Our packing lines pick unwrapped fruit with six-axis arms, and the hard jaws we use now bruise it.
We need a soft pneumatic finger gripper that line staff can swap by hand.

1. Volume and cost: 300 a year. Aim for a works cost under 450 dollars each, with tooling spread over three years.
2. Product: round produce 40 to 100 mm across, mostly oranges of about 85 mm. Only soft material may touch it.
3. Payload: 1 kg, dry (friction about 0.7), moved at up to 0.5 g. The arm sometimes turns the loaded gripper level.
4. Air: the control boxes give -0.8 to +1.0 bar through one 4 mm tube, clipped at the arm's wrist. Some lines have 1.6 bar, which the gripper must bear.
5. Wrist: ISO 9409-1-50-4-M6, with a 50 mm bolt circle, a 31.5 mm pilot and a 6 mm dowel.
6. Changing: by hand, without tools or loose parts, in one position only, and repeating within half a degree either way. It must not open by one accidental movement, and the operator must be able to tell that it is locked.
7. The half that stays on the arm will later serve suction tools. It needs a central air feed, a G1/4 side port for an 8 mm tube fitting, and two G1/8 side ports. All are closed off for now.
8. Size and mass: at most 230 mm from wrist face to fingertips, and 585 g in all.
9. Hygiene: direct food contact, IP68, rinsed daily with a mild, near-neutral cleaner.
10. Duty: up to 60 grips a minute, and 10 million grips from a set of fingers. Worn fingers are replaced on the bench with ordinary keys.

The designer's answer:

**What a kilogram asks of soft fingers**

At 0.5 g upward, 1 kg pulls with about 15 N. With the gripper level, the same load is a tipping moment on whatever joins it to the arm. These two cases size the fingers and the coupling.

I choose hollow silicone fingers with a folded back and a plain gripping wall. Pressure stretches the folds, the wall keeps its length, and the finger curls. Vacuum opens it. Air-driven rigid levers with soft pads would need pivots and seals beside the food.

If a finger holds an orange 90 mm from its root, its face there leans 18 degrees under the fruit. Each newton of press then carries sin 18° + 0.7 cos 18° = 0.97 N. I estimate 3.8 N a finger at 1.0 bar, a root moment of 3.8 × 0.09 = 0.34 N m, and 0.58 N m at 1.6 bar. Three fingers carry 3 × 3.8 × 0.97 = 11 N at 1.0 bar and 19 N at 1.6 bar. Two would carry under 13 N even at 1.6 bar, so two lose. Four would only just reach 15 N at 1.0 bar, for another finger, insert and socket to pay for and carry. I take three, at 120 degrees.

The simple sum leaves 1.0 bar short of 15 N. The fingers should tighten as the fruit drags on them, and I estimate 17 N before it slips. That needs a test, and the sum needs larger fingers: each must press with 15 / (3 × 0.97) = 5.2 N at 1.0 bar. Their new section, and the stretch in it, have to be worked out.

The air moment can only be bracketed by hand. Near the root the chamber is about 390 mm² at a crest, 10.6 mm from the gripping wall's middle, which gives 0.41 N m at 1.0 bar. In a valley it is about 0.12 N m. The 0.34 lies between, so first samples must confirm it.

**A finger moulded in its curl**

A finger moulded straight spends pressure on bending before it presses. I mould it on a 90 mm radius beyond a 14 mm straight root, so it leaves the mould in the shape it has round an orange. The cost is that vented fingertips lie on a 78 mm circle. Larger fruit needs vacuum for approach and release; I expect the tips on a circle of over 160 mm at -0.3 bar.

The finger is 96 mm long below its socket and 26.4 mm wide at the root, in 70 Shore A silicone. Eight folds have 1.5 mm walls. The gripping wall falls from 3.6 to 3.1 mm. The folds pull on the chamber's lower corners at every grip, so those get a 3 mm radius, less toward the tip. I estimate 37% stretch there at 1.0 bar, against roughly 40% that such rubber should bear for long.

Liquid silicone is injected round a finned core. The mould parts down the finger's middle; then the finger is blown up slightly and drawn off the core along its arc. Two glued halves would be simpler to mould, but would put a joint through every fold. At 900 fingers a year this is the one mould that the cost aim allows me.

An outside clip would trap food at the root. Instead the finger ends in an inward bead, 3.8 mm wide, and an acetal insert clamps it against the socket's floor. The gap past the insert is 2.4 mm, so the bead cannot slip through. The insert's boss stops in the hub, so the screw squeezes the bead by 0.7 mm of its 4.1 and no more.

**One hub, one air line**

The sockets lean 30 degrees outward, which leaves room for the fruit under the palm. The tube enters an M5 fitting between two arms. A 14 mm central chamber and three equal 3.3 mm channels feed the fingers together, so each stops where it meets the fruit. The fingers hold roughly 60 cm³ in all; at 0.5 litres of free air a second, filling them from vented to 1.0 bar takes about 0.12 s, before they swell.

The hub is PET, turned and milled from bar. A mould would need side cores for the leaning sockets, and the thick palm would sink. At 300 a year I avoid that tool. The adapter is PET too, with metal sleeves under the wrist bolts and brass inserts for the threads.

**Locking by hand, and staying locked**

Screws need a key. A ball lock adds small crevices. A bayonet needs one turning ring, so I use that. Three pins on the collar enter notches at 0, 105 and 225 degrees; no two steps are alike, so the tool enters one way. A 40 degree turn takes the pins up a 0.9 mm ramp.

A wave spring lifts the ring with 160 N and clamps the collar's floor against the end of a 32 mm spigot. Less 12 N of tool and payload, and over 14.5 mm to the seat's edge at a notch, that holds 148 N × 14.5 mm = 2.1 N m. The level load is 15 N × 108 mm, plus about 0.2 N m for the tool itself: 1.8 N m. It stays shut at nominal sizes, but the spring gains 160 N in 1 mm, so 0.1 mm of scatter in its height can cost 0.2 N m.

Two key pins stand in 60 degree notches in the spigot's end, with 0.1 mm at each flank. The spigot's end therefore remains the only axial seat. The play is 0.1 / cos 30° = 0.12 mm at 16 mm radius, or 0.4 degrees each way.

A sprung button carries a pin that lies in a notch of the ring. It has 2.6 mm of travel and must be pressed in before the ring can turn; it springs out again when the ring is home. Turning the ring takes about 1.4 N m, hence three lugs out to 33.5 mm.

Flange, ring and collar are anodised aluminium. They hold nearly 56 cm³ of metal, so steel would add about 290 g. The collar carries the pressed pins and is handled at every change, which speaks for stainless steel, but that alone would add 16 cm³ × 5.2 g = 83 g and bring the gripper to about 650 g, 65 g over its limit. Twelve blind holes take another 6 g out of the collar.

The suction feed runs down the middle and ends at the collar's whole floor. Finger air does not cross the coupling, which saves a second sealed passage, but the operator must pull the tube off separately.

**Putting it together, and getting a finger out**

Each insert is pushed into its finger nose first. The fingers go into the hub, and their M4 screws go in from inside the neck. The collar then covers those screws, so they stay dry, and three M3 screws hold it from below. The straight fitting goes in last because it covers one of them. On the wrist side, spring, button, latch pin, ring, wave spring and retaining ring go onto the flange. The wrist bolts go into the adapter before the flange is screwed under it. Four 7 mm holes let a ball-end key reach the wrist bolts but keep their heads in. To change a finger, the tool comes off the arm, then the fitting and the collar come off the hub.

**Check against the brief**

1. Cost: not costed. Quotes for the pieces, and for the mould spread over 900 grippers, must with assembly come to under 450 dollars each before release. Machined rigid pieces, a single mould and bought pins, seals and fittings serve it.
2. 40 to 100 mm range: to be tested. An 86 mm orange stays about 30 mm clear of the palm, and a 100 mm fruit at the same height 75 - 50 = 25 mm, so only silicone touches them.
3. 1 kg at 0.5 g: missed by the simple sum at 1.0 bar, with 11 of 15 N, and still to be tested; 19 N by working at 1.6 bar. Turned level, the coupling (1.8 of 2.1 N m, a thin margin) and the fingers' sideways hold are to be tested. The new wave spring must be sized to hold the 1.8 N m at its weakest.
4. Air: the 4 mm tube fits. Bearing 1.6 bar, and -0.8 bar with the folds lying on one another, is to be tested.
5. Wrist: met, with four M6 bolts on a 50 mm circle, a 31.4 mm pilot and a 6 mm dowel.
6. Changing: missed on one point, as an unlocked tool can stay on the arm. The rest is met at nominal sizes, with 0.4 degrees of play each way; the notches and key pins must keep their heights within 0.04 mm. With the ring open, the O-ring's friction can still hold a tool that is home, so the button is the sign to trust. An arm that starts then can throw it, so a captive spring in the spigot, stronger than that friction, must push an unlocked tool off into the hand. The wave spring must gain the same force, which makes the ring harder to turn; both are still to be worked out.
7. Suction feed and ports: met, with a 16 mm central feed shut by the collar, a G1/4 port with a blanked 8 mm elbow, and two plugged G1/8 ports.
8. Length: met, 206 of 230 mm. Mass: not yet shown; as drawn it is about 567 of 585 g by estimate. The hand-changed coupling takes about 165 g of that. The larger fingers and the new spring must fit into the 18 g left, or the hub and adapter must lose the difference. That is only 3% of an estimate, so the first set must be weighed, and the collar's wear and its hold on the pressed pins be tested.
9. IP68 and hygiene: to be tested. The lock ring, the wrist-bolt pockets and the three screw pockets under the hub are open to water and need rinsing out; any that the daily rinse leaves dirty must be closed. Food contact also needs the silicone maker's declaration.
10. 60 grips a minute and 10 million grips: to be tested at 1.0 bar; the stretch margin is thin. At 1.6 bar the life is missed by proportion, with 37% × 1.6 = 59% of stretch against 40%, so the larger fingers' section must bring that down too. Bench replacement with ordinary keys: met, with 2.5 and 3 mm hexagon keys.

**Slack grip, loose tool, 18 grams left**

The model below still has the smaller fingers, the 160 N wave spring and no push-off spring. All three changes hold up its release.

design.py (build123d, millimetres) builds the pieces and their assembly, and ends with product, the parts list, where each made piece names the folder of its shop programs. Its other words: bodies: what moves as one, the first standing still; joins: how the copies of a body hold; joints: a tree, each at 0 in the pose drawn; after: joints that move first; holds_by: the pair that keeps a setting, or hand, or load; loose: taken away before the rest moves; flexible: thin and springy; stops: copies that meet at the end of a range; springs: their two ends; cables: drawn only; order: each copy with the way it comes from, and how far; show: about six seconds of the product at work; stands: false if it is held, hung or bolted down; mounted: what a wall, door or bench holds; comes_out: pulls right out; prop: only held or worked on; flexes: a piece that bends as the hinge; hosted: borne by the machine named in part_of; bends: pressed aside as the other moves; part_of: the larger machine; limbs: a latch, tab or flap that bends as part of its piece; carries: the load of its use; yearly: how many are made in a year; spec: the ratings, loads, sizes and flows of such a product; drives: what moves each axis; tools: tool points with their payload. Part 1 of 2:

FILE: design.py
"""Soft pneumatic finger gripper with a bayonet quick-change coupling."""

import math
from functools import cache

from build123d import *


# ---- Layout. The tool axis is z; the front finger points to -y
WRIST_Z = 225.5
FINGERS = 3
ADAPTER_ANGLE = 255  # the way that the elbow's port faces
HUB_ANGLE = 180
EDGE = 0.4  # broken edges and small lead-ins
LEAD_IN = 0.8  # where a seal goes in

# ---- Standard parts and fits
M3, M4, M5, M6 = 3, 4, 5, 6
M3_CORE, M4_CORE = 2.5, 3.3
M3_CLEAR, M4_CLEAR = 3.4, 4.3
M3_BORE, M4_BORE = 6.5, 7.5
M3_SEAL, M4_SEAL = (3.05, 6.35, 1.2), (4.5, 7, 1)  # bonded washers: bore, outside, thickness
G18, G18_PITCH = 9.73, 0.907  # ISO 228 G1/8
G14, G14_PITCH = 13.16, 1.337  # ISO 228 G1/4
PIN_D, PIN_L, LOCATOR_L, LOCATOR_IN = 3, 6, 8, 4.5  # bayonet pins; dowels that clock the flange and the collar
REAM_STOCK, REAMER_ROOM = 0.2, 0.5
PRESS = 0.02  # pins m6 in holes reamed to 0.01
SLIP = 0.06  # on the diameter of the spigot and the release button
RUN = 0.1  # on the diameter of pilots
PLAY = 0.3  # between faces that only pass each other
CORD, GROOVE_W, GROOVE_DEPTH = 1.5, 2, 1.2  # radial O-rings, squeezed by a fifth

# ---- Adapter; origin on the wrist face
ADAPTER_D, ADAPTER_H = 65, 38
FACETS, FACET_AF, FACET_H = 16, 63.6, 12
PILOT_D, PILOT_H = 31.5 - RUN, 4  # ISO 9409-1-50-4-M6
BOLT_R, BOLT_HOLE, BOLT_BORE, BOLT_SEAT = 25, 6.4, 11.5, 15  # ISO 9409-1-50-4-M6
BOLT_ANGLES = [45, 135, 225, 315]
BOLT_L, WASHER_T = 25, 1.6
SLEEVE_D = 9  # metal sleeves take the bolts' 5 N m off the plastic
DOWEL_D, DOWEL_L, DOWEL_IN, DOWEL_ANGLE = 6, 14, 9, 180
FEED_D, FEED_ROOF = 34, 3  # chamber that joins the ports
PORT_DROP = 24.5
ELBOW_SEAT_R, ELBOW_SEAT_D = 31.2, 19
PLUG_SEAT_R, PLUG_SEAT_D = 31.5, 16
PLUG_ANGLES = [90, 270]
G14_INSERT_D, G18_INSERT_D, PORT_INSERT_L, PORT_BORE = 15.5, 12.5, 8, 8
FLANGE_SCREW_R, FLANGE_SCREW_L = 28, 10
FLANGE_SCREW_ANGLES = [67.5, 180, 292.5]  # clear of ports, bolts and lugs; the flange fits one way only
INSERT_D, INSERT_L, INSERT_HOLE = 4, 5.7, 7.5

# ---- Coupling flange; origin on the face under the adapter
PLATE_D, PLATE_T = 64, 6.5
FLANGE_PILOT_H, FLANGE_PILOT_GROOVE = 6, 2
SPIGOT_D, SPIGOT_GROOVE = 32, 22.2  # it carries the lock ring, and its end seats on the collar's floor
CLIP_ROOT_D, CLIP_OUT_D, CLIP_T, CLIP_GROOVE_W = 30.3, 36.8, 1.5, 1.6  # the groove of DIN 471 for a 32 mm shaft
FLANGE_BORE, FLANGE_FEED, FLANGE_WEB = 25, 16, 6.5  # the web holds the latch
FLANGE_SCREW_SEAT, FLANGE_SCREW_BORE = 3.2, 6
FLANGE_DOWEL_R, FLANGE_DOWEL_ANGLE = 26, 157.5  # from the elbow's port
ACCESS_R, ACCESS_D = 27, 7  # a ball-end key, leaning 6 degrees past the ring, reaches each wrist bolt
VEE_ANGLE, VEE_FLOOR = 60, 2  # two notches in the spigot's end find the collar's keys, and clock the tool
VEE_PLAY = 0.1  # at each flank, so that the spigot's end seats and the keys never do
# A wave spring lifts the lock ring, and so clamps the tool against the spigot with 160 N: 2.1 N m before the seat opens
WAVE_BORE, WAVE_D, WAVE_T, WAVES, WAVE_H, WAVE_FREE, WAVE_NEWTONS = 32.5, 38, 0.55, 4, 1.2, 2.2, 160

# ---- Latch, at the back of the flange's rim: its pin lies in a notch of the lock ring until the button is pressed
LATCH_ANGLE, LATCH_R, LATCH_TRAVEL = 97.5, 21.2, 2.6
LATCH_PIN_D, LATCH_PIN_L, LATCH_BITE, LATCH_SLOT_W = 2.5, 8, 2.2, 2.7
BUTTON_D, BUTTON_TAIL, BUTTON_PROUD = 4.5, 2.8, 3
SPRING_WIRE, SPRING_D, SPRING_COILS, SPRING_L, SPRING_FREE = 0.45, 4.2, 5, 7.2, 9.5

# ---- Lock ring; origin on top of its lugs
RING_D, RING_H = 50, 11.2
NECK_D, NECK_H = 45, 5.2
LUGS, LUG_W, LUG_R, LUG_TIP_FILLET, LUG_ROOT_FILLET = 3, 8.6, 33.5, 3, 2.2
RING_ROOF, RING_RUN = 4.2, 0.2  # the play on the spigot leaves room for both anodised layers
RING_BORE, RING_GROOVE_D, RING_GROOVE_W, RING_LIP = 41, 46.6, 3.7, 2.8
LOCK_TURN = 40
NOTCH_ANGLES, NOTCH_W, NOTCH_R = [0, 105, 225], 4.4, 23.6  # no two steps alike: the tool enters one way only
RAMP_DROP, RAMP_TURN, RAMP_R, RAMP_REACH = 0.9, 22, 5, 23.2  # from each notch the lip rises and draws the tool home
TRACK_R, TRACK_W, TRACK_DEPTH = 18.7, 3.1, 2.8  # the latch pin's track

# ---- Collar; origin on the face over the hub
COLLAR_D, COLLAR_H = 50, 12
KEY_D, KEY_L, KEY_Z, KEY_ANGLE = 4, 12, 5.5, 300  # the key pin, flush in its side; the second lies opposite
COLLAR_NOSE_D, COLLAR_NOSE_H, COLLAR_FLOOR = 40.4, 7.6, 2
MOUTH_D, SEAL_BORE_TOP, SEAL_LEAD = 33, 13.6, 1.2
BAYONET_ANGLES = [LOCK_TURN + a for a in NOTCH_ANGLES]
BAYONET_R = 22.7  # tips of the pins
STEM_L, STEM_GROOVE, STEM_BORE = 6, 2, 8  # its stem centres it on the hub and shuts the air chamber
COLLAR_SCREW_R, COLLAR_SCREW_L, COLLAR_THREAD, COLLAR_DRILL = 20, 12, 7, 9
POCKET_R, POCKET_D, POCKET_DEPTH = 19.5, 5, 10  # blind holes lighten it; they lie dry inside the face seal
POCKET_ANGLES = [12, 30, 48, 66, 141, 159, 177, 228, 246, 264, 282, 354]  # clear of screws, keys and dowel

# ---- Hub; origin on top of its neck, one arm along +y
HUB_D, HUB_NECK_H, HUB_NECK_FILLET = 50, 10, 2.5
PALM_DROP = 31.5
LEAN = 30  # of the sockets, from the tool axis
ROOT_R, ROOT_DROP = 26.5, 40  # where a finger's gripping face leaves its socket
SHOULDER_DROP, SHOULDER_SLOPE, SHOULDER_FILLET = 9.5, 30, 4
CROTCH_FILLET, NECK_BLEND = 5, 4
SOCKET_PROUD, SOCKET_WALL, SOCKET_DEPTH = 0.5, 1.5, 7  # wall and depth
PAD_ANGLE, PAD_R, PAD_W, PAD_DROP, PAD_FILLET, PAD_BLEND = 30, 24.5, 34, 18, 1, 2.6  # the flat for the badge
INLET_ANGLE, INLET_DROP, INLET_SEAT_R, INLET_SEAT_D = 150, 19, 15.5, 11
INLET_INSERT_D, INLET_INSERT_L, INLET_BORE = 6, 6, 4.2  # an M5 insert takes the fitting
CHAMBER_D, CHAMBER_DEPTH = 14, 22
CHANNEL_D, CHANNEL_AIM = 3.3, 11  # the channels aim at the axis so far under the top
FACE_GROOVE_R, FACE_GROOVE_W, FACE_GROOVE_DEPTH, FACE_CORD = 23.1, 1.5, 0.8, 1
COLLAR_SCREW_SEAT = 5.8
HUB_DOWEL_ANGLE = 16  # the collar fits one way only
FINGER_SCREW_L, FINGER_SCREW_SEAT = 25, 21.5

# ---- Finger and root insert; origin where the gripping face leaves the socket, z up the socket, y toward the back
FINGER_L, FINGER_W, TIP_W, ROOT_T = 96, 26.4, 22, 22
BACK_FILLET, FOLD_FILLET, FACE_FILLET = 12, 9.5, 3
ROOT_L, CURL_R = 14, 90
CRESTS = [(13, 23), (24, 23.5), (35, 23.5), (46, 22.5), (57, 21), (68, 18), (78, 14.5), (87, 11)]  # along the finger, thickness
VALLEYS = [(7.5, 21.6), (18.5, 17.5), (29.5, 17), (40.5, 16.5), (51.5, 15), (62.5, 13), (73, 11), (82.5, 9), (91, 6.5)]
TIP_ROWS = [(93, 5.9, 0, 0.1), (94.8, 4.7, 0, 1.2), (96, 2.6, 0, 4)]  # along, thickness, lean, narrower by
WAIST = 23  # the sides lean in at each valley: the folds run down to the gripping wall, and stand as arches against vacuum
FOLD_FLANK = [(0, 0), (0.17, 0.16), (0.38, 0.64), (0.68, 0.92), (1, 1)]  # round crests and valleys
FIN_FLANK = [(0, 0), (0.3, 0.14), (0.55, 0.66), (0.76, 0.92), (1, 1)]  # the core's round fins, which leave an even wall
FOLD_WALL, GRIP_WALL, GRIP_TIP_WALL = 1.5, 3.6, 3.1  # of 70 Shore A
CHAMBER_FILLET = 3  # wide, since the valleys pull on the gripping wall here at every stroke
ROOT_WALL = 3.4  # round the insert
MOUTH_ROWS = [(0, 3.7), (1, 2.6), (2.2, 1.2)]  # where the chamber starts: past the insert's seat, inside the root's section
END_ROWS = [(0.8, 1.8), (1.4, 2.5)]  # its round end: past the last crest, inside that crest's section
RIB_H, RIB_TIP_H, RIB_W, RIB_MARGIN = 2.2, 1.2, 6, 2.2
# A bead inside the root seals the air. It is 3.8 wide, and the gap between insert and socket 2.4, so it cannot pull out
BEAD_T, BEAD_SQUEEZE, BEAD_W, BEAD_ROOM, BEAD_CORNER = 3.4, 0.7, 1.5, 0.5, 0.5  # the room is for it to bulge into
INSERT_REACH, INSERT_BOSS_H = 9, 2.5  # the boss stops on the socket's floor and so sets the bead's squeeze
NOSE_W, NOSE_ANGLE = 1.8, 30  # the insert's nose is smaller than the bead's opening, and spreads it by a fifth
INSERT_THREAD, INSERT_DRILL = 13.5, 15.7  # blind
SCREW_Y, AIR_X, AIR_D = 9, 4.8, 3
KNUCKLE = 44
ROOT_RANGE, TIP_RANGE = (-11, 15), (-21, 22)

# ---- Bought fittings, the tube and the fruit
TUBE_D = 4
TUBE_LOOP = [(44, -23, 83), (55, -24, 73), (67, -22, 55), (77, -18, 36), (83, -11, 14), (87, -2, -11), (89, 9, -35), (89, 24, -62)]  # x, y, under the wrist face
FITTING_D, FITTING_L, FITTING_THREAD = 9.5, 15, 4
ELBOW_AF, ELBOW_HEX_H, ELBOW_RISE, ELBOW_L, ELBOW_TUBE = 19, 4.5, 11, 18.5, 8
G14_WASHER_T, G18_WASHER_T, M5_WASHER_T = 1.5, 1, 1  # hard polyamide: the fittings are tightened on them to 4, 2.5 and 1 N m
PLUG_THREAD = 8  # DIN 908
SWIVEL_D, SWIVEL_L, SWIVEL_CORD = 11, 4, 1
ORANGE_D, ORANGE_H, ORANGE_DROP = 86, 91, 180

# ---- Worked out
PORTS = [(0, ELBOW_SEAT_R, ELBOW_SEAT_D, G14_INSERT_D), *[(a, PLUG_SEAT_R, PLUG_SEAT_D, G18_INSERT_D) for a in PLUG_ANGLES]]
FLANGE_Z = WRIST_Z - ADAPTER_H
RING_DROP = PLATE_T + PLAY + NECK_H
RING_Z = FLANGE_Z - RING_DROP
CLIP_DROP = PLATE_T + PLAY + RING_ROOF + WAVE_H
HUB_Z = RING_Z - RING_H - PLAY - COLLAR_H
SPIGOT_END = FLANGE_Z - HUB_Z - COLLAR_FLOOR
BAYONET_Z = COLLAR_H + PLAY + RING_LIP + PIN_D / 2
KEY_ANGLES = [KEY_ANGLE, KEY_ANGLE - 180]
VEE_SLOPE = math.tan(math.radians(VEE_ANGLE / 2))
VEE_APEX = KEY_Z - COLLAR_FLOOR + (KEY_D / 2 + VEE_PLAY) / math.sin(math.radians(VEE_ANGLE / 2))
VEE_DEPTH = VEE_APEX - VEE_FLOOR / 2 / VEE_SLOPE
LATCH_PLAY = (LATCH_SLOT_W - LATCH_PIN_D) / 2
LATCH_SLOT = (LATCH_R - LATCH_TRAVEL + LATCH_PLAY, LATCH_R - LATCH_PLAY)
SPRING_R = LATCH_R - BUTTON_TAIL - SPRING_L
TRACK_SHORT = math.degrees((TRACK_W - LATCH_SLOT_W) / 2 / TRACK_R)
TRACK = (LATCH_ANGLE - LOCK_TURN + TRACK_SHORT, LATCH_ANGLE - TRACK_SHORT)
COLLAR_SCREW_ANGLES = [PAD_ANGLE + 360 / FINGERS * k for k in range(FINGERS)]
SOCKET_W = FINGER_W + 2 * SOCKET_PROUD
SOCKET_INSET = SOCKET_WALL - SOCKET_PROUD
NECK_INSET = SOCKET_INSET + RUN
BEAD_INSET = ROOT_WALL + BEAD_W
BOSS_INSET = BEAD_INSET + BEAD_ROOM
BEAD_Z, ROOT_TOP = SOCKET_DEPTH - BEAD_T, SOCKET_DEPTH + BEAD_SQUEEZE
NOSE_H = NOSE_W / math.tan(math.radians(NOSE_ANGLE))
SEAT_END = INSERT_REACH + 0.3
BOSS_TOP = SOCKET_DEPTH + INSERT_BOSS_H
SEATS = [Rot(0, 0, 360 / FINGERS * k) * Pos(0, ROOT_R, -ROOT_DROP) * Rot(LEAN, 0, 0) for k in range(FINGERS)]
UP = (Align.CENTER, Align.CENTER, Align.MIN)
DOWN = (Align.CENTER, Align.CENTER, Align.MAX)


def polar(r, angle, z=0):
    return Vector(r * math.cos(math.radians(angle)), r * math.sin(math.radians(angle)), z)


def radial(r, angle, z):
    """A place on a radius, with its z outward and its x along the tangent."""
    return Plane(polar(r, angle, z), x_dir=polar(1, angle + 90), z_dir=polar(1, angle)).location


def turned(*points):
    """The half section through (radius, z) points, to revolve about z."""
    with BuildSketch(Plane.XZ) as section:
        with BuildLine():
            Polyline(*points, close=True)
        make_face()
    return section.sketch


def groove(r, z_from, z_to, depth=GROOVE_DEPTH):
    return [(r, z_from), (r - depth, z_from), (r - depth, z_to), (r, z_to)]


def d_shape(width, front, back, back_r, front_r, lean=0):
    """Flat toward the fruit, round at the back; its sides lean in by lean degrees."""
    half, back_half = width / 2, width / 2 - (back - front) * math.tan(math.radians(lean))
    with BuildSketch() as outline:
        Polygon((-half, front), (half, front), (back_half, back), (-back_half, back), align=None)
        fillet(outline.vertices().group_by(Axis.Y)[-1], back_r)
        fillet(outline.vertices().group_by(Axis.Y)[0], front_r)
    return outline.sketch


def root_shape(inset):
    """The finger's root section, made smaller all round."""
    return d_shape(FINGER_W - 2 * inset, inset, ROOT_T - inset, BACK_FILLET - inset, max(FACE_FILLET - inset, 2.2))


def station(along):
    """The plane across a finger, so far along its gripping face."""
    turn = max(along - ROOT_L, 0) / CURL_R
    origin = (0, -CURL_R * (1 - math.cos(turn)), -min(along, ROOT_L) - CURL_R * math.sin(turn))
    return Plane(origin, x_dir=(1, 0, 0), z_dir=(0, math.sin(turn), math.cos(turn)))


def width_at(along):
    return FINGER_W - (FINGER_W - TIP_W) * max(along - ROOT_L, 0) / (FINGER_L - ROOT_L)


def flanks(points):
    """Rows (along, thickness, lean) up and down each fold; points: (part of the way from valley to crest, part of the fold's height)."""
    rows = []
    for before, (crest, high), after in zip(VALLEYS, CRESTS, VALLEYS[1:]):
        for (valley, low), side in ((before, points), (after, points[::-1])):
            waist = WAIST if (valley, low) in VALLEYS[1:-1] else 0
            rows += [(round(valley + (crest - valley) * way, 3), round(low + (high - low) * rise, 3), round(waist * (1 - rise), 3)) for way, rise in side]
    return list(dict.fromkeys(rows))


def finger_sizes(along, thickness, lean=0, narrower=0, wall=0):
    """The sizes of the finger's section, or with a wall those of its chamber."""
    width, slope = width_at(along) - narrower, math.radians(lean)
    grip = GRIP_WALL + (GRIP_TIP_WALL - GRIP_WALL) * along / CRESTS[-1][0] if wall else 0
    depth = thickness - grip - wall
    fuller = min(max(along - VALLEYS[0][0], 0) / (VALLEYS[1][0] - VALLEYS[0][0]), 1)
    back_r = min((BACK_FILLET + (FOLD_FILLET - BACK_FILLET) * fuller) * width / FINGER_W, 0.6 * thickness) - wall
    corner = math.tan(math.pi / 4 - slope / 2)
    front_r = min(CHAMBER_FILLET, 0.25 * depth / corner) if wall else min(FACE_FILLET, 0.25 * depth)
    base = width - 2 * (wall / math.cos(slope) + grip * math.tan(slope))
    widest_r = (base / 2 - depth * math.tan(slope) - EDGE) / corner
    return base, grip, thickness - wall, min(back_r, widest_r, 0.72 * depth), front_r, lean


def finger_section(along, *row, wall=0):
    return station(along) * d_shape(*finger_sizes(along, *row, wall=wall))


def channel(seat):
    """An air channel's mouth in the floor of a socket, its way, and its length to the chamber."""
    mouth = (seat * Pos(AIR_X, SCREW_Y, BOSS_TOP)).position
    way = Vector(0, 0, -CHANNEL_AIM) - mouth
    return mouth, way.normalized(), way.length * (1 - CHAMBER_D / 2 / math.hypot(mouth.X, mouth.Y)) + CHANNEL_D * 0.75


def make_adapter():
    with BuildPart() as adapter:
        with BuildSketch():
            RegularPolygon(FACET_AF / 2, FACETS, major_radius=False, rotation=180 / FACETS)
        extrude(amount=-FACET_H)
        r, pilot, feed = ADAPTER_D / 2, PILOT_D / 2, FEED_D / 2
        revolve(turned((0, -FACET_H), (r, -FACET_H), (r, LEAD_IN - ADAPTER_H), (r - LEAD_IN, -ADAPTER_H), (0, -ADAPTER_H)), Axis.Z)
        revolve(turned((0, 0), (pilot, 0), (pilot, PILOT_H - LEAD_IN), (pilot - LEAD_IN, PILOT_H), (0, PILOT_H)), Axis.Z)
        revolve(turned((0, -FEED_ROOF), (feed, -FEED_ROOF), (feed, LEAD_IN - ADAPTER_H), (feed + LEAD_IN, -ADAPTER_H), (0, -ADAPTER_H)), Axis.Z, mode=Mode.SUBTRACT)
        with Locations(*[Pos(polar(BOLT_R, a, -ADAPTER_H)) * Rot(180, 0, 0) for a in BOLT_ANGLES]):
            CounterBoreHole(SLEEVE_D / 2, BOLT_BORE / 2, ADAPTER_H - BOLT_SEAT)
        with Locations(*[polar(FLANGE_SCREW_R, a, -ADAPTER_H) for a in FLANGE_SCREW_ANGLES]):
            Cylinder(INSERT_D / 2, INSERT_HOLE, align=UP, mode=Mode.SUBTRACT)
        with Locations(polar(BOLT_R, DOWEL_ANGLE)):
            Cylinder(DOWEL_D / 2, DOWEL_IN, align=DOWN, mode=Mode.SUBTRACT)
        with Locations(polar(FLANGE_DOWEL_R, FLANGE_DOWEL_ANGLE, -ADAPTER_H)):
            Cylinder(PIN_D / 2, LOCATOR_IN, align=UP, mode=Mode.SUBTRACT)
        for angle, seat_r, seat_d, insert_d in PORTS:
            with Locations(radial(seat_r, angle, -PORT_DROP)):
                Cylinder(seat_d / 2, 3, align=UP, mode=Mode.SUBTRACT)
                Cylinder(insert_d / 2, PORT_INSERT_L + 1, align=DOWN, mode=Mode.SUBTRACT)
                Cylinder(PORT_BORE / 2, seat_r - feed + 3, align=DOWN, mode=Mode.SUBTRACT)
    return adapter.part


def make_coupling_flange():
    pilot, plate, spigot, bore, feed = (FEED_D - RUN) / 2, PLATE_D / 2, (SPIGOT_D - SLIP) / 2, FLANGE_BORE / 2, FLANGE_FEED / 2
    with BuildPart() as flange:
        revolve(turned(
            (bore, FLANGE_PILOT_H), (pilot - LEAD_IN, FLANGE_PILOT_H), (pilot, FLANGE_PILOT_H - LEAD_IN),
            *groove(pilot, FLANGE_PILOT_GROOVE + GROOVE_W, FLANGE_PILOT_GROOVE, GROOVE_DEPTH - RUN / 2), (pilot, 0),
            (plate - EDGE, 0), (plate, -EDGE), (plate, EDGE - PLATE_T), (plate - EDGE, -PLATE_T), (spigot, -PLATE_T),
            *groove(spigot, CLIP_GROOVE_W - CLIP_T - CLIP_DROP, -CLIP_DROP - CLIP_T, spigot - CLIP_ROOT_D / 2),
            *groove(spigot, -SPIGOT_GROOVE, -SPIGOT_GROOVE - GROOVE_W, GROOVE_DEPTH - SLIP / 2),
            (spigot, LEAD_IN - SPIGOT_END), (spigot - LEAD_IN, -SPIGOT_END),
            (bore, -SPIGOT_END), (bore, -FLANGE_WEB), (feed, -FLANGE_WEB), (feed, 0), (bore, 0)), Axis.Z)
        with BuildSketch(Plane(radial(0, KEY_ANGLE, -SPIGOT_END))):
            Polygon((-VEE_APEX * VEE_SLOPE, 0), (VEE_APEX * VEE_SLOPE, 0), (VEE_FLOOR / 2, VEE_DEPTH), (-VEE_FLOOR / 2, VEE_DEPTH), align=None)
        extrude(amount=SPIGOT_D, both=True, mode=Mode.SUBTRACT)
        with Locations(*[Pos(polar(FLANGE_SCREW_R, ADAPTER_ANGLE + a, -PLATE_T)) * Rot(180, 0, 0) for a in FLANGE_SCREW_ANGLES]):
            CounterBoreHole(M3_CLEAR / 2, FLANGE_SCREW_BORE / 2, PLATE_T - FLANGE_SCREW_SEAT)
        with Locations(*[polar(ACCESS_R, ADAPTER_ANGLE + a) for a in BOLT_ANGLES]):
            Hole(ACCESS_D / 2)
        with Locations(polar(FLANGE_DOWEL_R, ADAPTER_ANGLE + FLANGE_DOWEL_ANGLE)):
            Hole((PIN_D - PRESS) / 2, LOCATOR_IN)
            Hole((PIN_D - REAM_STOCK) / 2)
        with Locations(radial(SPRING_R, LATCH_ANGLE, -PLATE_T / 2)):
            Cylinder(BUTTON_D / 2, plate, align=UP, mode=Mode.SUBTRACT)
        with BuildSketch():
            SlotCenterPoint(polar(sum(LATCH_SLOT) / 2, LATCH_ANGLE), polar(LATCH_SLOT[1], LATCH_ANGLE), LATCH_SLOT_W)
        extrude(amount=-PLATE_T, mode=Mode.SUBTRACT)
    return flange.part


def make_release_button():
    """Origin on its cross hole; z outward."""
    r, end = (BUTTON_D - SLIP) / 2, PLATE_D / 2 + BUTTON_PROUD - LATCH_R
    with BuildPart() as button:
        revolve(turned((0, -BUTTON_TAIL), (r - PLAY, -BUTTON_TAIL), (r, PLAY - BUTTON_TAIL), (r, end - EDGE), (r - EDGE, end), (0, end)), Axis.Z)
        with Locations(Plane.XZ):
            Cylinder((LATCH_PIN_D - PRESS) / 2, BUTTON_D, mode=Mode.SUBTRACT)
    return button.part


def ring_outline():
    with BuildSketch() as outline:
        Circle(RING_D / 2)
        with PolarLocations(0, LUGS):
            Rectangle(LUG_R, LUG_W, align=(Align.MIN, Align.CENTER))
        fillet([v for v in outline.vertices() if math.hypot(v.X, v.Y) > LUG_R], LUG_TIP_FILLET)
        fillet([v for v in outline.vertices() if math.hypot(v.X, v.Y) < RING_D / 2 + 0.01], LUG_ROOT_FILLET)
    return outline.sketch


def ramp_ends():
    """Where a ramp's round begins and ends, for the notch on the x axis."""
    lip = RING_LIP - RING_H
    return polar(RAMP_REACH - RAMP_R, 0, lip - RAMP_DROP), polar(RAMP_REACH - RAMP_R, RAMP_TURN, lip)


def ramp():
    """The room over one ramp: a flat round that rises as it moves along the lip."""
    start, end = ramp_ends()
    run = Vector(end.X - start.X, end.Y - start.Y)
    slope, along = RAMP_DROP / run.length, run.normalized()
    rising = along + Vector(0, 0, slope)
    with BuildPart() as room:
        with BuildSketch(Plane(start - rising * (RAMP_R + 1), x_dir=Vector(0, 0, 1).cross(along), z_dir=along)):
            Ellipse(RAMP_R + 0.01, RAMP_R * slope)
            Rectangle(2 * RAMP_R + 0.02, 2 * RING_GROOVE_W, align=(Align.CENTER, Align.MIN))
        extrude(amount=rising.length * (run.length + 2 * RAMP_R + 2), dir=rising)
        with BuildSketch(Plane.XY.offset(start.Z)):
            SlotCenterPoint((start.X + run.X / 2, start.Y + run.Y / 2), (end.X, end.Y), 2 * RAMP_R)
        extrude(amount=RAMP_DROP + 1, mode=Mode.INTERSECT)
    return room.part


def make_lock_ring():
    journal, bore, lip, roof = (SPIGOT_D + RING_RUN) / 2, RING_BORE / 2, RING_LIP - RING_H, NECK_H - RING_ROOF
    over_ramp = ramp()
    with BuildPart() as ring:
        extrude(ring_outline(), -RING_H)
        chamfer(ring.edges().group_by(Axis.Z)[0] + ring.edges().group_by(Axis.Z)[-1], EDGE)
        revolve(turned((0, 0), (NECK_D / 2, 0), (NECK_D / 2, NECK_H - EDGE), (NECK_D / 2 - EDGE, NECK_H), (0, NECK_H)), Axis.Z)
        revolve(turned(
            (0, NECK_H), (journal + EDGE, NECK_H), (journal, NECK_H - EDGE), (journal, roof), (bore, roof),
            *groove(bore, lip + RING_GROOVE_W, lip, bore - RING_GROOVE_D / 2),
            (bore, EDGE - RING_H), (bore + EDGE, -RING_H), (0, -RING_H)), Axis.Z, mode=Mode.SUBTRACT)
        with BuildSketch(Plane.XY.offset(-RING_H)):  # the pins come in through these notches
            with Locations(*[Rot(0, 0, a) * Pos(NOTCH_R - NOTCH_W, 0) for a in NOTCH_ANGLES]):
                SlotOverall(2 * NOTCH_W, NOTCH_W)
        extrude(amount=RING_LIP + RING_GROOVE_W, mode=Mode.SUBTRACT)
        with Locations(*[Rot(0, 0, a) for a in NOTCH_ANGLES]):
            add(over_ramp, mode=Mode.SUBTRACT)
        with BuildSketch(Plane.XY.offset(NECK_H)):  # the latch pin's track, and its notch, which also drains it
            SlotArc(Edge.make_circle(TRACK_R, start_angle=TRACK[0], end_angle=TRACK[1]), TRACK_W)
            with Locations(Rot(0, 0, LATCH_ANGLE) * Pos(TRACK_R, 0)):
                Rectangle(NECK_D / 2, LATCH_SLOT_W, align=(Align.MIN, Align.CENTER))
        extrude(amount=-TRACK_DEPTH, mode=Mode.SUBTRACT)
    return ring.part


def make_collar():
    r, nose, cup, mouth, top = COLLAR_D / 2, COLLAR_NOSE_D / 2, SPIGOT_D / 2, MOUTH_D / 2, COLLAR_H + COLLAR_NOSE_H
    stem = (CHAMBER_D - RUN) / 2
    with BuildPart() as collar:
        revolve(turned(
            (0, 0), (STEM_BORE / 2, 0), (STEM_BORE / 2, -STEM_L), (stem - EDGE, -STEM_L), (stem, EDGE - STEM_L),
            *groove(stem, -STEM_GROOVE - GROOVE_W, -STEM_GROOVE, GROOVE_DEPTH - RUN / 2), (stem, 0),
            (r - EDGE, 0), (r, EDGE), (r, COLLAR_H - EDGE), (r - EDGE, COLLAR_H), (nose, COLLAR_H), (nose, top - EDGE), (nose - EDGE, top),
            (mouth + LEAD_IN, top), (mouth, top - LEAD_IN), (mouth, SEAL_BORE_TOP + SEAL_LEAD), (cup, SEAL_BORE_TOP), (cup, COLLAR_FLOOR), (0, COLLAR_FLOOR)), Axis.Z)
        with Locations(*[polar(COLLAR_SCREW_R, HUB_ANGLE + a) for a in COLLAR_SCREW_ANGLES]):
            Cylinder(M3 / 2, COLLAR_THREAD, align=UP, mode=Mode.SUBTRACT)
            Cylinder(M3_CORE / 2, COLLAR_DRILL, align=UP, mode=Mode.SUBTRACT)
        with Locations(polar(COLLAR_SCREW_R, HUB_ANGLE + HUB_DOWEL_ANGLE)):
            Cylinder((PIN_D - PRESS) / 2, LOCATOR_IN, align=UP, mode=Mode.SUBTRACT)
            Cylinder((PIN_D - REAM_STOCK) / 2, LOCATOR_IN + REAMER_ROOM, align=UP, mode=Mode.SUBTRACT)
        with Locations(*[polar(POCKET_R, a) for a in POCKET_ANGLES]):
            Cylinder(POCKET_D / 2, POCKET_DEPTH, align=UP, mode=Mode.SUBTRACT)
        with Locations(*[radial(nose, a, BAYONET_Z) for a in BAYONET_ANGLES]):
            Cylinder((PIN_D - PRESS) / 2, PIN_L, align=DOWN, mode=Mode.SUBTRACT)
        with Locations(*[radial(r, a, KEY_Z) for a in KEY_ANGLES]):
            Cylinder((KEY_D - PRESS) / 2, KEY_L, align=DOWN, mode=Mode.SUBTRACT)
    return collar.part


def shoulder_z(r):
    return -SHOULDER_DROP - (r - HUB_D / 2) * math.tan(math.radians(SHOULDER_SLOPE))


@cache
def hub_skin():
    """The hub's outside: a neck that flows into three leaning arms, and the badge's pad between two of them."""
    inner_r, web = HUB_D / 2 - 10, ROOT_R + 1.5
    with BuildPart() as arm:
        extrude(SEATS[0] * root_shape(-SOCKET_PROUD), ROOT_DROP + 5)
        with BuildSketch(Plane.YZ):
            Polygon((0, -PALM_DROP), (web, -PALM_DROP), (web - PALM_DROP * math.tan(math.radians(LEAN)), 0), (0, 0), align=None)
        extrude(amount=SOCKET_W / 2, both=True)
        revolve(turned((0, -60), (60, -60), (60, shoulder_z(60)), (inner_r, shoulder_z(inner_r)), (0, shoulder_z(inner_r))), Axis.Z, mode=Mode.INTERSECT)
        shoulder = arm.faces().filter_by(GeomType.CONE)[0]
        fillet([e for e in shoulder.edges() if e.center().Z < shoulder_z(inner_r + 1)], SHOULDER_FILLET)
    with BuildPart() as neck:
        Cylinder(HUB_D / 2, HUB_NECK_H, align=DOWN)
        fillet(neck.edges().sort_by(Axis.Z)[0], HUB_NECK_FILLET)
    with BuildPart() as pad:
        with Locations(Rot(0, 0, PAD_ANGLE) * Pos(PAD_R, 0, -PALM_DROP)):
            Box(PAD_R - inner_r, PAD_W, PALM_DROP - PAD_DROP, align=(Align.MAX, Align.CENTER, Align.MIN))
        fillet(pad.edges().group_by(Axis.Z)[-1].sort_by(Axis((0, 0, 0), polar(1, PAD_ANGLE)))[-1], PAD_FILLET)
    with BuildPart() as hub:
        with PolarLocations(0, FINGERS):
            add(arm.part)
        with BuildSketch(Plane.XY.offset(-PALM_DROP)) as core:
            with PolarLocations(0, FINGERS):
                Rectangle(SOCKET_W, inner_r - 3, align=(Align.CENTER, Align.MIN))
            fillet(core.vertices().sort_by_distance((0, 0, 0))[:FINGERS], CROTCH_FILLET)
        extrude(amount=PALM_DROP - HUB_NECK_H + 2)
        arms = hub.part
        add(neck.part)
        fillet(new_edges(arms, neck.part, combined=hub.part), NECK_BLEND)
        branches = hub.part
        add(pad.part)
        fillet([e for e in new_edges(branches, pad.part, combined=hub.part) if e.center().Z > 0.1 - PALM_DROP], PAD_BLEND)
    return hub.part


def make_hub():
    with BuildPart() as hub:
        add(hub_skin())
        revolve(turned((0, 0), (CHAMBER_D / 2 + EDGE, 0), (CHAMBER_D / 2, -LEAD_IN), (CHAMBER_D / 2, -CHAMBER_DEPTH), (0, -CHAMBER_DEPTH)), Axis.Z, mode=Mode.SUBTRACT)
        with BuildSketch():
            Circle(FACE_GROOVE_R + FACE_GROOVE_W / 2)
            Circle(FACE_GROOVE_R - FACE_GROOVE_W / 2, mode=Mode.SUBTRACT)
        extrude(amount=-FACE_GROOVE_DEPTH, mode=Mode.SUBTRACT)
        with Locations(*[Pos(polar(COLLAR_SCREW_R, a, -ROOT_DROP)) * Rot(180, 0, 0) for a in COLLAR_SCREW_ANGLES]):
            CounterBoreHole(M3_CLEAR / 2, M3_BORE / 2, ROOT_DROP - COLLAR_SCREW_SEAT)
        with Locations(polar(COLLAR_SCREW_R, HUB_DOWEL_ANGLE)):
            Hole(PIN_D / 2, LOCATOR_IN)
        for seat in SEATS:
            extrude(seat * root_shape(SOCKET_INSET), SOCKET_DEPTH, mode=Mode.SUBTRACT)
            extrude(seat * root_shape(BOSS_INSET), BOSS_TOP, mode=Mode.SUBTRACT)
            rim = hub.faces().filter_by(Plane(seat)).sort_by_distance(seat.position)[0]
            chamfer(rim.inner_wires()[0].edges(), LEAD_IN)
            with Locations(seat * Pos(0, SCREW_Y, FINGER_SCREW_SEAT)):
                Cylinder(M4_BORE / 2, ROOT_DROP, align=UP, mode=Mode.SUBTRACT)
                Cylinder(M4_CLEAR / 2, FINGER_SCREW_SEAT, align=DOWN, mode=Mode.SUBTRACT)
            mouth, way, length = channel(seat)
            with Locations(Plane(mouth - way * 1.2, z_dir=way)):
                Cylinder(CHANNEL_D / 2, length + 1.2, align=UP, mode=Mode.SUBTRACT)
        with Locations(radial(INLET_SEAT_R, INLET_ANGLE, -INLET_DROP)):
            Cylinder(INLET_SEAT_D / 2, 10, align=UP, mode=Mode.SUBTRACT)
            Cylinder(INLET_INSERT_D / 2, INLET_INSERT_L + 1, align=DOWN, mode=Mode.SUBTRACT)
            Cylinder(INLET_BORE / 2, INLET_SEAT_R - CHAMBER_D / 2 + 1, align=DOWN, mode=Mode.SUBTRACT)
    return hub.part


@cache
def finger_skin():
    with BuildPart() as skin:
        for rows in ([(NECK_INSET - LEAD_IN, ROOT_T), VALLEYS[0]], flanks(FOLD_FLANK), [VALLEYS[-1], *TIP_ROWS]):  # root, bellows and tip
            loft([finger_section(*row) for row in rows])
        loft([finger_section(NECK_INSET - LEAD_IN, ROOT_T), Pos(0, 0, LEAD_IN) * root_shape(NECK_INSET)])  # the shoulder fills the socket's lead-in
        extrude(root_shape(NECK_INSET), ROOT_TOP)
        ribs = []
        for along, _ in CRESTS[1:]:  # saw-tooth ribs across the gripping face
            high, across = RIB_H + (RIB_TIP_H - RIB_H) * along / FINGER_L, station(along)
            with BuildSketch(Plane(across.origin, x_dir=across.y_dir, z_dir=across.x_dir), mode=Mode.PRIVATE) as rib:
                Polygon((-high - 0.4, 0.8), (1, -RIB_W / 2 - 1.5), (1, RIB_W / 2), align=None)
                fillet(rib.vertices().sort_by(Axis.X)[0], 1)
            ribs.append(extrude(rib.sketch, width_at(along) / 2 - RIB_MARGIN, both=True, mode=Mode.PRIVATE))
        add(ribs)
    return skin.part


@cache
def finger_seat():
    """The insert's room in the root, and the opening in the bead with its lead-in."""
    with BuildPart() as seat:
        extrude(Pos(0, 0, -SEAT_END) * root_shape(ROOT_WALL), SEAT_END + BEAD_Z)
        fillet(seat.edges().group_by(Axis.Z)[-1], BEAD_CORNER)
        extrude(root_shape(BEAD_INSET), ROOT_TOP)
        loft([Pos(0, 0, ROOT_TOP - EDGE) * root_shape(BEAD_INSET), Pos(0, 0, ROOT_TOP) * root_shape(BEAD_INSET - EDGE)])
    return seat.part


@cache
def finger_chamber():
    """The air chamber: it follows the folds from the insert's seat to the solid tip."""
    mouth = [finger_section(SEAT_END + along, ROOT_T, wall=wall) for along, wall in MOUTH_ROWS]
    fins = [finger_section(*row, wall=FOLD_WALL) for row in flanks(FIN_FLANK) if CRESTS[0][0] <= row[0] <= CRESTS[-1][0]]
    end = [finger_section(CRESTS[-1][0] + along, CRESTS[-1][1], wall=wall) for along, wall in END_ROWS]
    with BuildPart() as chamber:
        loft(mouth + fins + end)
    return chamber.part


def opened(solid, chamber):
    """The solid with the chamber sewn to its flat face at the end of the insert's seat."""
    floor, mouth = (min(shape.faces().filter_by(Plane.XY), key=lambda f: abs(f.center().Z + SEAT_END)) for shape in (solid, chamber))
    rim = Face(floor.outer_wire(), [mouth.outer_wire()])
    return Solid(Shell([rim, *(solid.faces() - [floor]), *(chamber.faces() - [mouth])])).fix()


def make_finger():
    with BuildPart() as root:
        add(finger_skin())
        add(finger_seat(), mode=Mode.SUBTRACT)
    with BuildPart() as finger:
        add(opened(root.part, finger_chamber()), clean=False)
    return finger.part


def make_root_insert():
    with BuildPart() as insert:
        extrude(Pos(0, 0, -INSERT_REACH) * root_shape(ROOT_WALL), INSERT_REACH + BEAD_Z)
        end = insert.faces().sort_by(Axis.Z)[0]
        chamfer(end.edges(), NOSE_W, NOSE_H, reference=end)
        fillet(insert.edges().group_by(Axis.Z)[-1], BEAD_CORNER)
        extrude(root_shape(BOSS_INSET + RUN), BOSS_TOP)
        chamfer(insert.edges().group_by(Axis.Z)[-1], EDGE)
        with Locations((0, SCREW_Y, BOSS_TOP)):
            Hole(M4 / 2, INSERT_THREAD)
            Hole(M4_CORE / 2, INSERT_DRILL)
        with Locations((AIR_X, SCREW_Y, BOSS_TOP)):
            Hole(AIR_D / 2)
    return insert.part


def make_latch_spring():
    with BuildPart() as spring:
        Cylinder(SPRING_D / 2, SPRING_L, align=UP)
        Hole(SPRING_D / 2 - SPRING_WIRE)
    return spring.part


# ---- Bought parts
def make_cap_screw(d, length):
    head, key = {M3: (5.5, 2.5), M4: (7, 3), M6: (10, 5)}[d]
    with BuildPart() as screw:
        revolve(turned((0, d), (0.45 * head, d), (head / 2, 0.9 * d), (head / 2, 0), (d / 2, 0), (d / 2, 0.1 * d - length), (0.4 * d, -length), (0, -length)), Axis.Z)
        with BuildSketch(Plane.XY.offset(d)):
            RegularPolygon(key / 2, 6, major_radius=False)
        extrude(amount=-0.55 * d, mode=Mode.SUBTRACT)
    return screw.part


def make_pin(d, length):
    with BuildPart() as pin:
        Cylinder(d / 2, length, align=UP)
        chamfer(pin.edges().filter_by(GeomType.CIRCLE), d / 10)
    return pin.part


def make_grooved_pin():
    with BuildPart() as pin:
        add(make_pin(DOWEL_D, DOWEL_L))
        with Locations((0, 0, 1)):
            Cylinder(DOWEL_D / 2 + 0.04, DOWEL_L / 2 - 1, align=UP)
    return pin.part


def make_washer(bore, outside, thickness):
    with BuildPart() as washer:
        Cylinder(outside / 2, thickness, align=UP)
        Hole(bore / 2)
    return washer.part


def make_o_ring(bore, cord):
    with BuildPart() as seal:
        Torus((bore + cord) / 2, cord / 2)
    return seal.part


def make_threaded_insert(d, outside, length):
    with BuildPart() as insert:
        Cylinder(outside / 2, length, align=DOWN)
        Hole(d / 2)
    return insert.part


def make_wave_spring():
    rise, steps, gap = WAVE_H + 0.15 - WAVE_T, 8 * WAVES, 4
    with BuildPart() as spring:
        for k in range(steps + 1):
            angle = gap / 2 + (360 - gap) * k / steps
            middle = polar((WAVE_BORE + WAVE_D) / 4, angle, WAVE_T / 2 + rise * math.cos(math.pi * k / 8) ** 2)
            with BuildSketch(Plane(middle, x_dir=polar(1, angle), z_dir=polar(1, angle - 90))):
                Rectangle((WAVE_D - WAVE_BORE) / 2, WAVE_T)
        loft()
    return spring.part


def make_retaining_ring():
    with BuildPart() as clip:
        Cylinder(CLIP_OUT_D / 2, CLIP_T, align=UP)
        Hole(CLIP_ROOT_D / 2)
        Box(CLIP_OUT_D, 3, CLIP_T, align=(Align.MIN, Align.CENTER, Align.MIN), mode=Mode.SUBTRACT)
    return clip.part


def make_screw_plug():
    with BuildPart() as plug:
        revolve(turned((0, 2.7), (7, 2.7), (7.5, 2.2), (7.5, 0), (G18 / 2, 0), (G18 / 2, 0.6 - PLUG_THREAD), (G18 / 2 - 0.6, -PLUG_THREAD), (3, -PLUG_THREAD), (3, -3), (0, -3)), Axis.Z)
        with BuildSketch(Plane.XY.offset(2.7)):
            RegularPolygon(2.5, 6, major_radius=False)
        extrude(amount=-4, mode=Mode.SUBTRACT)
    return plug.part


def make_elbow_base():
    with BuildPart() as base:
        with BuildSketch():
            RegularPolygon(ELBOW_AF / 2, 6, major_radius=False, rotation=3)
        extrude(amount=ELBOW_HEX_H)
        revolve(turned((0, 0), (12, 0), (12, ELBOW_HEX_H - 1.5), (ELBOW_AF / 2 - 0.2, ELBOW_HEX_H), (0, ELBOW_HEX_H)), Axis.Z, mode=Mode.INTERSECT)
        Cylinder(G14 / 2, 8, align=DOWN)
        r, middle = SWIVEL_D / 2, ELBOW_HEX_H + SWIVEL_L / 2
        revolve(turned((0, 0), (r, 0), *groove(r, middle - 0.7, middle + 0.7, 0.75 * SWIVEL_CORD), (r, ELBOW_HEX_H + SWIVEL_L), (0, ELBOW_HEX_H + SWIVEL_L)), Axis.Z)
        Hole(4)
    return base.part


def make_elbow_body():
    """Origin where its two bores meet; the outlet points along x."""
    with BuildPart() as body:
        revolve(turned((0, 0), (6.2, 0), (6.2, -2), (8.5, -5), (8.5, -ELBOW_RISE), (0, -ELBOW_RISE)), Axis.Z)
        Sphere(6.4)
        revolve(Rot(0, 90, 0) * turned((0, 0), (6, 0), (6, 7), (7.6, 10), (7.6, ELBOW_L), (0, ELBOW_L)), Axis.X)
        revolve(turned((0, 3), (3.6, 3), (3.6, SWIVEL_L - ELBOW_RISE), (SWIVEL_D / 2, SWIVEL_L - ELBOW_RISE), (SWIVEL_D / 2, -ELBOW_RISE), (0, -ELBOW_RISE)), Axis.Z, mode=Mode.SUBTRACT)
        revolve(Rot(0, 90, 0) * turned((0, 0), (3, 0), (3, 7), (ELBOW_TUBE / 2, 7), *groove(ELBOW_TUBE / 2, 10, 10 + GROOVE_W, -GROOVE_DEPTH), (ELBOW_TUBE / 2, 13), (6, 13), (6, ELBOW_L), (0, ELBOW_L)), Axis.X, mode=Mode.SUBTRACT)
    return body.part


def make_elbow_sleeve():
    with BuildPart() as sleeve:
        revolve(turned((5, -5.5), (6, -5.5), (6, 0), (7, 0), (7, 1.8), (6.5, 2.3), (5, 2.3)), Axis.Z)
    return sleeve.part


def make_release_ring():
    with BuildPart() as ring:
        revolve(turned((ELBOW_TUBE / 2, -5.5), (5, -5.5), (5, 3), (7, 3), (7, 4.2), (6.4, 4.8), (ELBOW_TUBE / 2, 4.8)), Axis.Z)
    return ring.part


def make_blanking_plug():
    with BuildPart() as plug:
        r = ELBOW_TUBE / 2
        revolve(turned((0, -11.5), (r - 0.6, -11.5), (r, -10.5), (r, 6), (1.7, 6.8), (1.7, 20.5), (r, 20.5), (r, 24), (0, 24)), Axis.Z)
    return plug.part


def make_straight_fitting():
    with BuildPart() as fitting:
        r = FITTING_D / 2
        revolve(turned(
            (1.25, -FITTING_THREAD - 1), (M5 / 2, -FITTING_THREAD - 1), (M5 / 2, 0), (r, 0), (r, FITTING_L - 3.6), (r - 0.7, FITTING_L - 3),
            (3.2, FITTING_L - 3), (3.2, FITTING_L - 1.8), (5, FITTING_L - 1.8), (5, FITTING_L - 0.6), (4.2, FITTING_L), (TUBE_D / 2 + 0.05, FITTING_L),
            (TUBE_D / 2 + 0.05, 3), (1.25, 3)), Axis.Z)
        with BuildSketch(Plane.XY.offset(3)):
            RegularPolygon(1.25 + 0.02, 6, major_radius=False)
        extrude(amount=-3, mode=Mode.SUBTRACT)
    return fitting.part


def make_orange():
    with BuildPart() as orange:
        with BuildSketch(Plane.XZ):
            Ellipse(ORANGE_D / 2, ORANGE_H / 2)
            split(bisect_by=Plane.YZ)
        revolve(axis=Axis.Z)
    return orange.part

# ---- Places
AT_ADAPTER = Pos(0, 0, WRIST_Z) * Rot(0, 0, ADAPTER_ANGLE)
AT_FLANGE = Pos(0, 0, FLANGE_Z)
AT_LATCH = AT_FLANGE * radial(LATCH_R, LATCH_ANGLE, -PLATE_T / 2)
AT_COLLAR = Pos(0, 0, HUB_Z)
AT_HUB = AT_COLLAR * Rot(0, 0, HUB_ANGLE)
FLIP = Rot(180, 0, 0)
AT_FINGERS = [AT_HUB * seat for seat in SEATS]
AT_BOLTS = [AT_ADAPTER * Pos(polar(BOLT_R, a, -BOLT_SEAT)) * FLIP for a in BOLT_ANGLES]
AT_INSERTS = [AT_ADAPTER * Pos(polar(FLANGE_SCREW_R, a, -ADAPTER_H)) * FLIP for a in FLANGE_SCREW_ANGLES]
AT_PLUGS = [AT_ADAPTER * radial(PLUG_SEAT_R, a, -PORT_DROP) for a in PLUG_ANGLES]
AT_ELBOW = AT_ADAPTER * radial(ELBOW_SEAT_R, 0, -PORT_DROP)
AT_ELBOW_BODY = AT_ELBOW * Pos(0, 0, G14_WASHER_T + ELBOW_HEX_H + ELBOW_RISE)
AT_OUTLET = AT_ELBOW_BODY * Pos(ELBOW_L, 0, 0) * Rot(0, 90, 0)
AT_INLET = AT_HUB * radial(INLET_SEAT_R, INLET_ANGLE, -INLET_DROP)
AT_COLLAR_SCREWS = [AT_HUB * Pos(polar(COLLAR_SCREW_R, a, -COLLAR_SCREW_SEAT)) * FLIP for a in COLLAR_SCREW_ANGLES]
AT_FINGER_SCREWS = [at * Pos(0, SCREW_Y, FINGER_SCREW_SEAT) for at in AT_FINGERS]

if __name__ == "__main__":
    finger, root_insert, locator = make_finger(), make_root_insert(), make_pin(PIN_D, LOCATOR_L)
    assembly = Compound(children=[
        AT_ADAPTER * make_adapter(),  # Adapter-1
        *[at * Pos(0, 0, -BOLT_SEAT) * make_washer(BOLT_HOLE, SLEEVE_D, BOLT_SEAT) for at in AT_BOLTS],  # Bolt sleeve
        *[at * make_washer(BOLT_HOLE, 11, WASHER_T) for at in AT_BOLTS],  # Wrist washer
        *[at * Pos(0, 0, WASHER_T) * make_cap_screw(M6, BOLT_L) for at in AT_BOLTS],  # Wrist bolt
        AT_ADAPTER * Pos(polar(BOLT_R, DOWEL_ANGLE, -DOWEL_IN)) * make_grooved_pin(),  # Wrist dowel-1
        *[at * make_threaded_insert(M3, INSERT_D, INSERT_L) for at in AT_INSERTS],  # Threaded insert
        *[at * make_threaded_insert(G18, G18_INSERT_D, PORT_INSERT_L) for at in AT_PLUGS],  # Plug insert
        *[at * make_washer(9.8, 15, G18_WASHER_T) for at in AT_PLUGS],  # Plug washer
        *[at * Pos(0, 0, G18_WASHER_T) * make_screw_plug() for at in AT_PLUGS],  # Screw plug
        AT_ELBOW * make_threaded_insert(G14, G14_INSERT_D, PORT_INSERT_L),  # Elbow insert-1
        AT_ELBOW * make_washer(13.3, 18, G14_WASHER_T),  # Elbow washer-1
        AT_ELBOW * Pos(0, 0, G14_WASHER_T) * make_elbow_base(),  # Elbow base-1
        AT_ELBOW_BODY * make_elbow_body(),  # Elbow body-1
        AT_ELBOW * Pos(0, 0, G14_WASHER_T + ELBOW_HEX_H + SWIVEL_L / 2) * make_o_ring(9.5, SWIVEL_CORD),  # Swivel seal-1
        AT_OUTLET * Pos(0, 0, 10 + GROOVE_W / 2 - ELBOW_L) * make_o_ring(ELBOW_TUBE, CORD),  # Tube seal-1
        AT_OUTLET * make_elbow_sleeve(),  # Elbow sleeve-1
        AT_OUTLET * make_release_ring(),  # Release ring-1
        AT_OUTLET * make_blanking_plug(),  # Blanking plug-1
        AT_FLANGE * make_coupling_flange(),  # Coupling flange-1
        *[at * Pos(0, 0, FLANGE_SCREW_SEAT) * make_cap_screw(M3, FLANGE_SCREW_L) for at in AT_INSERTS],  # Flange screw
        AT_FLANGE * Pos(0, 0, FLANGE_PILOT_GROOVE + GROOVE_W / 2) * make_o_ring(31.5, CORD),  # Pilot O-ring-1
        AT_FLANGE * Pos(0, 0, -SPIGOT_GROOVE - GROOVE_W / 2) * make_o_ring(29, CORD),  # Coupling O-ring-1
        AT_ADAPTER * Pos(polar(FLANGE_DOWEL_R, FLANGE_DOWEL_ANGLE, -ADAPTER_H - LOCATOR_IN)) * locator,  # Flange dowel-1
        AT_LATCH * Pos(0, 0, -BUTTON_TAIL - SPRING_L) * make_latch_spring(),  # Latch spring-1
        AT_LATCH * make_release_button(),  # Release button-1
        AT_FLANGE * Pos(polar(LATCH_R, LATCH_ANGLE, -PLATE_T - PLAY - LATCH_BITE)) * make_pin(LATCH_PIN_D, LATCH_PIN_L),  # Latch pin-1
        Pos(0, 0, RING_Z) * make_lock_ring(),  # Lock ring-1
        AT_FLANGE * Pos(0, 0, -CLIP_DROP) * make_wave_spring(),  # Wave spring-1
        AT_FLANGE * Pos(0, 0, -CLIP_DROP - CLIP_T) * make_retaining_ring(),  # Retaining ring-1
        AT_COLLAR * make_collar(),  # Collar-1
        *[AT_COLLAR * radial(BAYONET_R - PIN_L, a, BAYONET_Z) * make_pin(PIN_D, PIN_L) for a in BAYONET_ANGLES],  # Bayonet pin
        *[AT_COLLAR * radial(COLLAR_D / 2 - RUN - KEY_L, a, KEY_Z) * make_pin(KEY_D, KEY_L) for a in KEY_ANGLES],  # Key pin
        AT_HUB * Pos(polar(COLLAR_SCREW_R, HUB_DOWEL_ANGLE, LOCATOR_IN - LOCATOR_L)) * locator,  # Collar dowel-1
        AT_COLLAR * Pos(0, 0, -STEM_GROOVE - GROOVE_W / 2) * make_o_ring(11.5, CORD),  # Stem O-ring-1
        AT_HUB * make_hub(),  # Hub-1
        AT_HUB * Pos(0, 0, -FACE_GROOVE_DEPTH / 2) * make_o_ring(45, FACE_CORD),  # Face seal-1
        *[at * make_washer(*M3_SEAL) for at in AT_COLLAR_SCREWS],  # Collar screw seal
        *[at * Pos(0, 0, M3_SEAL[2]) * make_cap_screw(M3, COLLAR_SCREW_L) for at in AT_COLLAR_SCREWS],  # Collar screw
        AT_INLET * make_threaded_insert(M5, INLET_INSERT_D, INLET_INSERT_L),  # Inlet insert-1
        AT_INLET * make_washer(5.3, 10, M5_WASHER_T),  # Fitting washer-1
        AT_INLET * Pos(0, 0, M5_WASHER_T) * make_straight_fitting(),  # Straight fitting-1
        *[at * finger for at in AT_FINGERS],  # Finger
        *[at * root_insert for at in AT_FINGERS],  # Root insert
        *[at * make_washer(*M4_SEAL) for at in AT_FINGER_SCREWS],  # Finger screw seal
        *[at * Pos(0, 0, M4_SEAL[2]) * make_cap_screw(M4, FINGER_SCREW_L) for at in AT_FINGER_SCREWS],  # Finger screw
        Pos(0, 0, WRIST_Z - ORANGE_DROP) * make_orange(),  # Orange-1
    ])


def copies(name, count):
    return [f"{name}-{k + 1}" for k in range(count)]


def point(at, x=0, y=0, z=0):
    return [round(v, 3) for v in (at * Pos(x, y, z)).position]


def way(at, x=0, y=0, z=1):
    return [round(v, 5) for v in (at * Pos(x, y, z)).position - at.position]


def thread(d, pitch, length, male=True):
    return [{"male": male, "d": d, "pitch": pitch, "from": [0, 0, 0], "to": [0, 0, -length]}]


WHITE, STEEL, NICKEL = "#f4f3f0 plastic", "stainless steel", "nickel"
SEAL = {"material": "silicone", "finish": "#b8483a rubber"}
GASKET = {"material": "PA6", "finish": "#e6e2d8 plastic"}
ELBOW = "push-in elbow fitting G1/4 for 8 mm tube, -0.95 to 10 bar"
ABOVE, BELOW = [0, 0, 1], [0, 0, -1]
FINGER_NAMES = ["front finger", "right finger", "left finger"]
SPREAD, SHUT = ({name + part: ends[k] for name in FINGER_NAMES for part, ends in (("", ROOT_RANGE), (" tip", TIP_RANGE))} for k in (1, 0))
TOOL_TRAVEL, FRUIT_TRAVEL = 18, 120
OUTWARD = list(polar(1, LATCH_ANGLE))
TUBE_WAY = [Vector(point(AT_INLET, z=FITTING_L + 4)), *[Vector(x, y, WRIST_Z - drop) for x, y, drop in TUBE_LOOP]]
TOOL = ["Collar-1", *copies("Key pin", 2), "Collar dowel-1", "Stem O-ring-1", "Hub-1", "Face seal-1", "Inlet insert-1", "Fitting washer-1", "Straight fitting-1",
        *[c for name in ("Bayonet pin", "Collar screw seal", "Collar screw", "Root insert", "Finger screw seal", "Finger screw") for c in copies(name, FINGERS)]]

product = {
    "name": "Soft pneumatic finger gripper",
    "yearly": 300,
    "part_of": "six-axis robot arm",
    "stands": False,
    "mounted": ["Adapter-1", *copies("Wrist bolt", 4)],
    "pieces": {
        "Adapter": {"folder": "adapter", "material": "PET", "finish": WHITE},
        "Coupling flange": {"folder": "coupling_flange", "material": "aluminium 6061-T6", "finish": "#a3a39c anodised aluminium"},
        "Lock ring": {"folder": "lock_ring", "material": "aluminium 6061-T6", "finish": "#989a90 anodised aluminium"},
        "Collar": {"folder": "collar", "material": "aluminium 6061-T6", "finish": "#a3a39c anodised aluminium"},
        "Hub": {"folder": "hub", "material": "PET", "finish": WHITE},
        "Finger": {"folder": "finger", "material": "silicone", "finish": "#ecdcc8 translucent silicone", "flexible": True},
        "Root insert": {"folder": "root_insert", "material": "acetal (POM)", "finish": WHITE},
        "Release button": {"folder": "release_button", "material": "stainless steel 304", "finish": STEEL},
        "Latch spring": {"folder": "latch_spring", "material": "stainless spring steel 301", "finish": STEEL},
        # Every cap screw, plug and fitting has a locking patch on its thread, which these names leave out
        "Wrist bolt": {"bought": f"ISO4762 M6x{BOLT_L}", "finish": STEEL, "hosted": True},
        "Wrist washer": {"bought": "small washer ISO 7092 M6, stainless A2", "material": "stainless steel 304", "finish": STEEL},
        "Bolt sleeve": {"bought": f"knurled compression limiter for M6, {SLEEVE_D} x {BOLT_SEAT}", "material": "aluminium 6061-T6", "finish": "aluminium"},
        "Wrist dowel": {"bought": f"half-length grooved pin ISO 8741 {DOWEL_D} x {DOWEL_L}, stainless", "material": "stainless steel 304", "finish": STEEL},
        "Plug insert": {"bought": "knurled heat-set insert G1/8", "material": "brass CW617N", "finish": "brass", "threads": thread(G18, G18_PITCH, PORT_INSERT_L, male=False)},
        "Elbow insert": {"bought": "knurled heat-set insert G1/4", "material": "brass CW617N", "finish": "brass", "threads": thread(G14, G14_PITCH, PORT_INSERT_L, male=False)},
        "Threaded insert": {"bought": f"INSERT M3x{INSERT_L}"},
        "Inlet insert": {"bought": f"INSERT M5x{INLET_INSERT_L}"},
        "Flange screw": {"bought": f"ISO4762 M3x{FLANGE_SCREW_L}", "finish": STEEL},
        "Collar screw": {"bought": f"ISO4762 M3x{COLLAR_SCREW_L}", "finish": STEEL},
        "Finger screw": {"bought": f"ISO4762 M4x{FINGER_SCREW_L}", "finish": STEEL},
        "Collar screw seal": {"bought": "bonded sealing washer M3, stainless with a silicone lip", "material": "stainless steel 304", "finish": STEEL},
        "Finger screw seal": {"bought": "bonded sealing washer M4, stainless with a silicone lip", "material": "stainless steel 304", "finish": STEEL},
        "Bayonet pin": {"bought": f"ISO2338 {PIN_D}x{PIN_L}", "finish": STEEL},
        "Key pin": {"bought": f"ISO2338 {KEY_D}x{KEY_L}", "finish": STEEL},
        "Latch pin": {"bought": f"ISO2338 {LATCH_PIN_D}x{LATCH_PIN_L}", "finish": STEEL},
        "Flange dowel": {"bought": f"ISO2338 {PIN_D}x{LOCATOR_L}", "finish": STEEL},
        "Collar dowel": {"bought": f"ISO2338 {PIN_D}x{LOCATOR_L}", "finish": STEEL},
        "Wave spring": {"bought": f"wave spring washer {WAVE_BORE} x {WAVE_D}, stainless, {WAVE_FREE} high, {WAVE_NEWTONS} N at {WAVE_H}", "material": "stainless spring steel 301", "finish": STEEL, "flexible": True},
        "Retaining ring": {"bought": "spiral retaining ring for a 32 mm shaft, stainless", "material": "stainless spring steel 301", "finish": STEEL, "flexible": True},
        "Pilot O-ring": {"bought": "ORING 31.5x1.5", **SEAL},
        "Coupling O-ring": {"bought": "ORING 29x1.5", **SEAL},
        "Stem O-ring": {"bought": "ORING 11.5x1.5", **SEAL},
        "Face seal": {"bought": "ORING 45x1", **SEAL},
        "Plug washer": {"bought": "hard polyamide sealing washer G1/8", **GASKET},
        "Elbow washer": {"bought": "hard polyamide sealing washer G1/4", **GASKET},
        "Fitting washer": {"bought": "hard polyamide sealing washer M5", **GASKET},
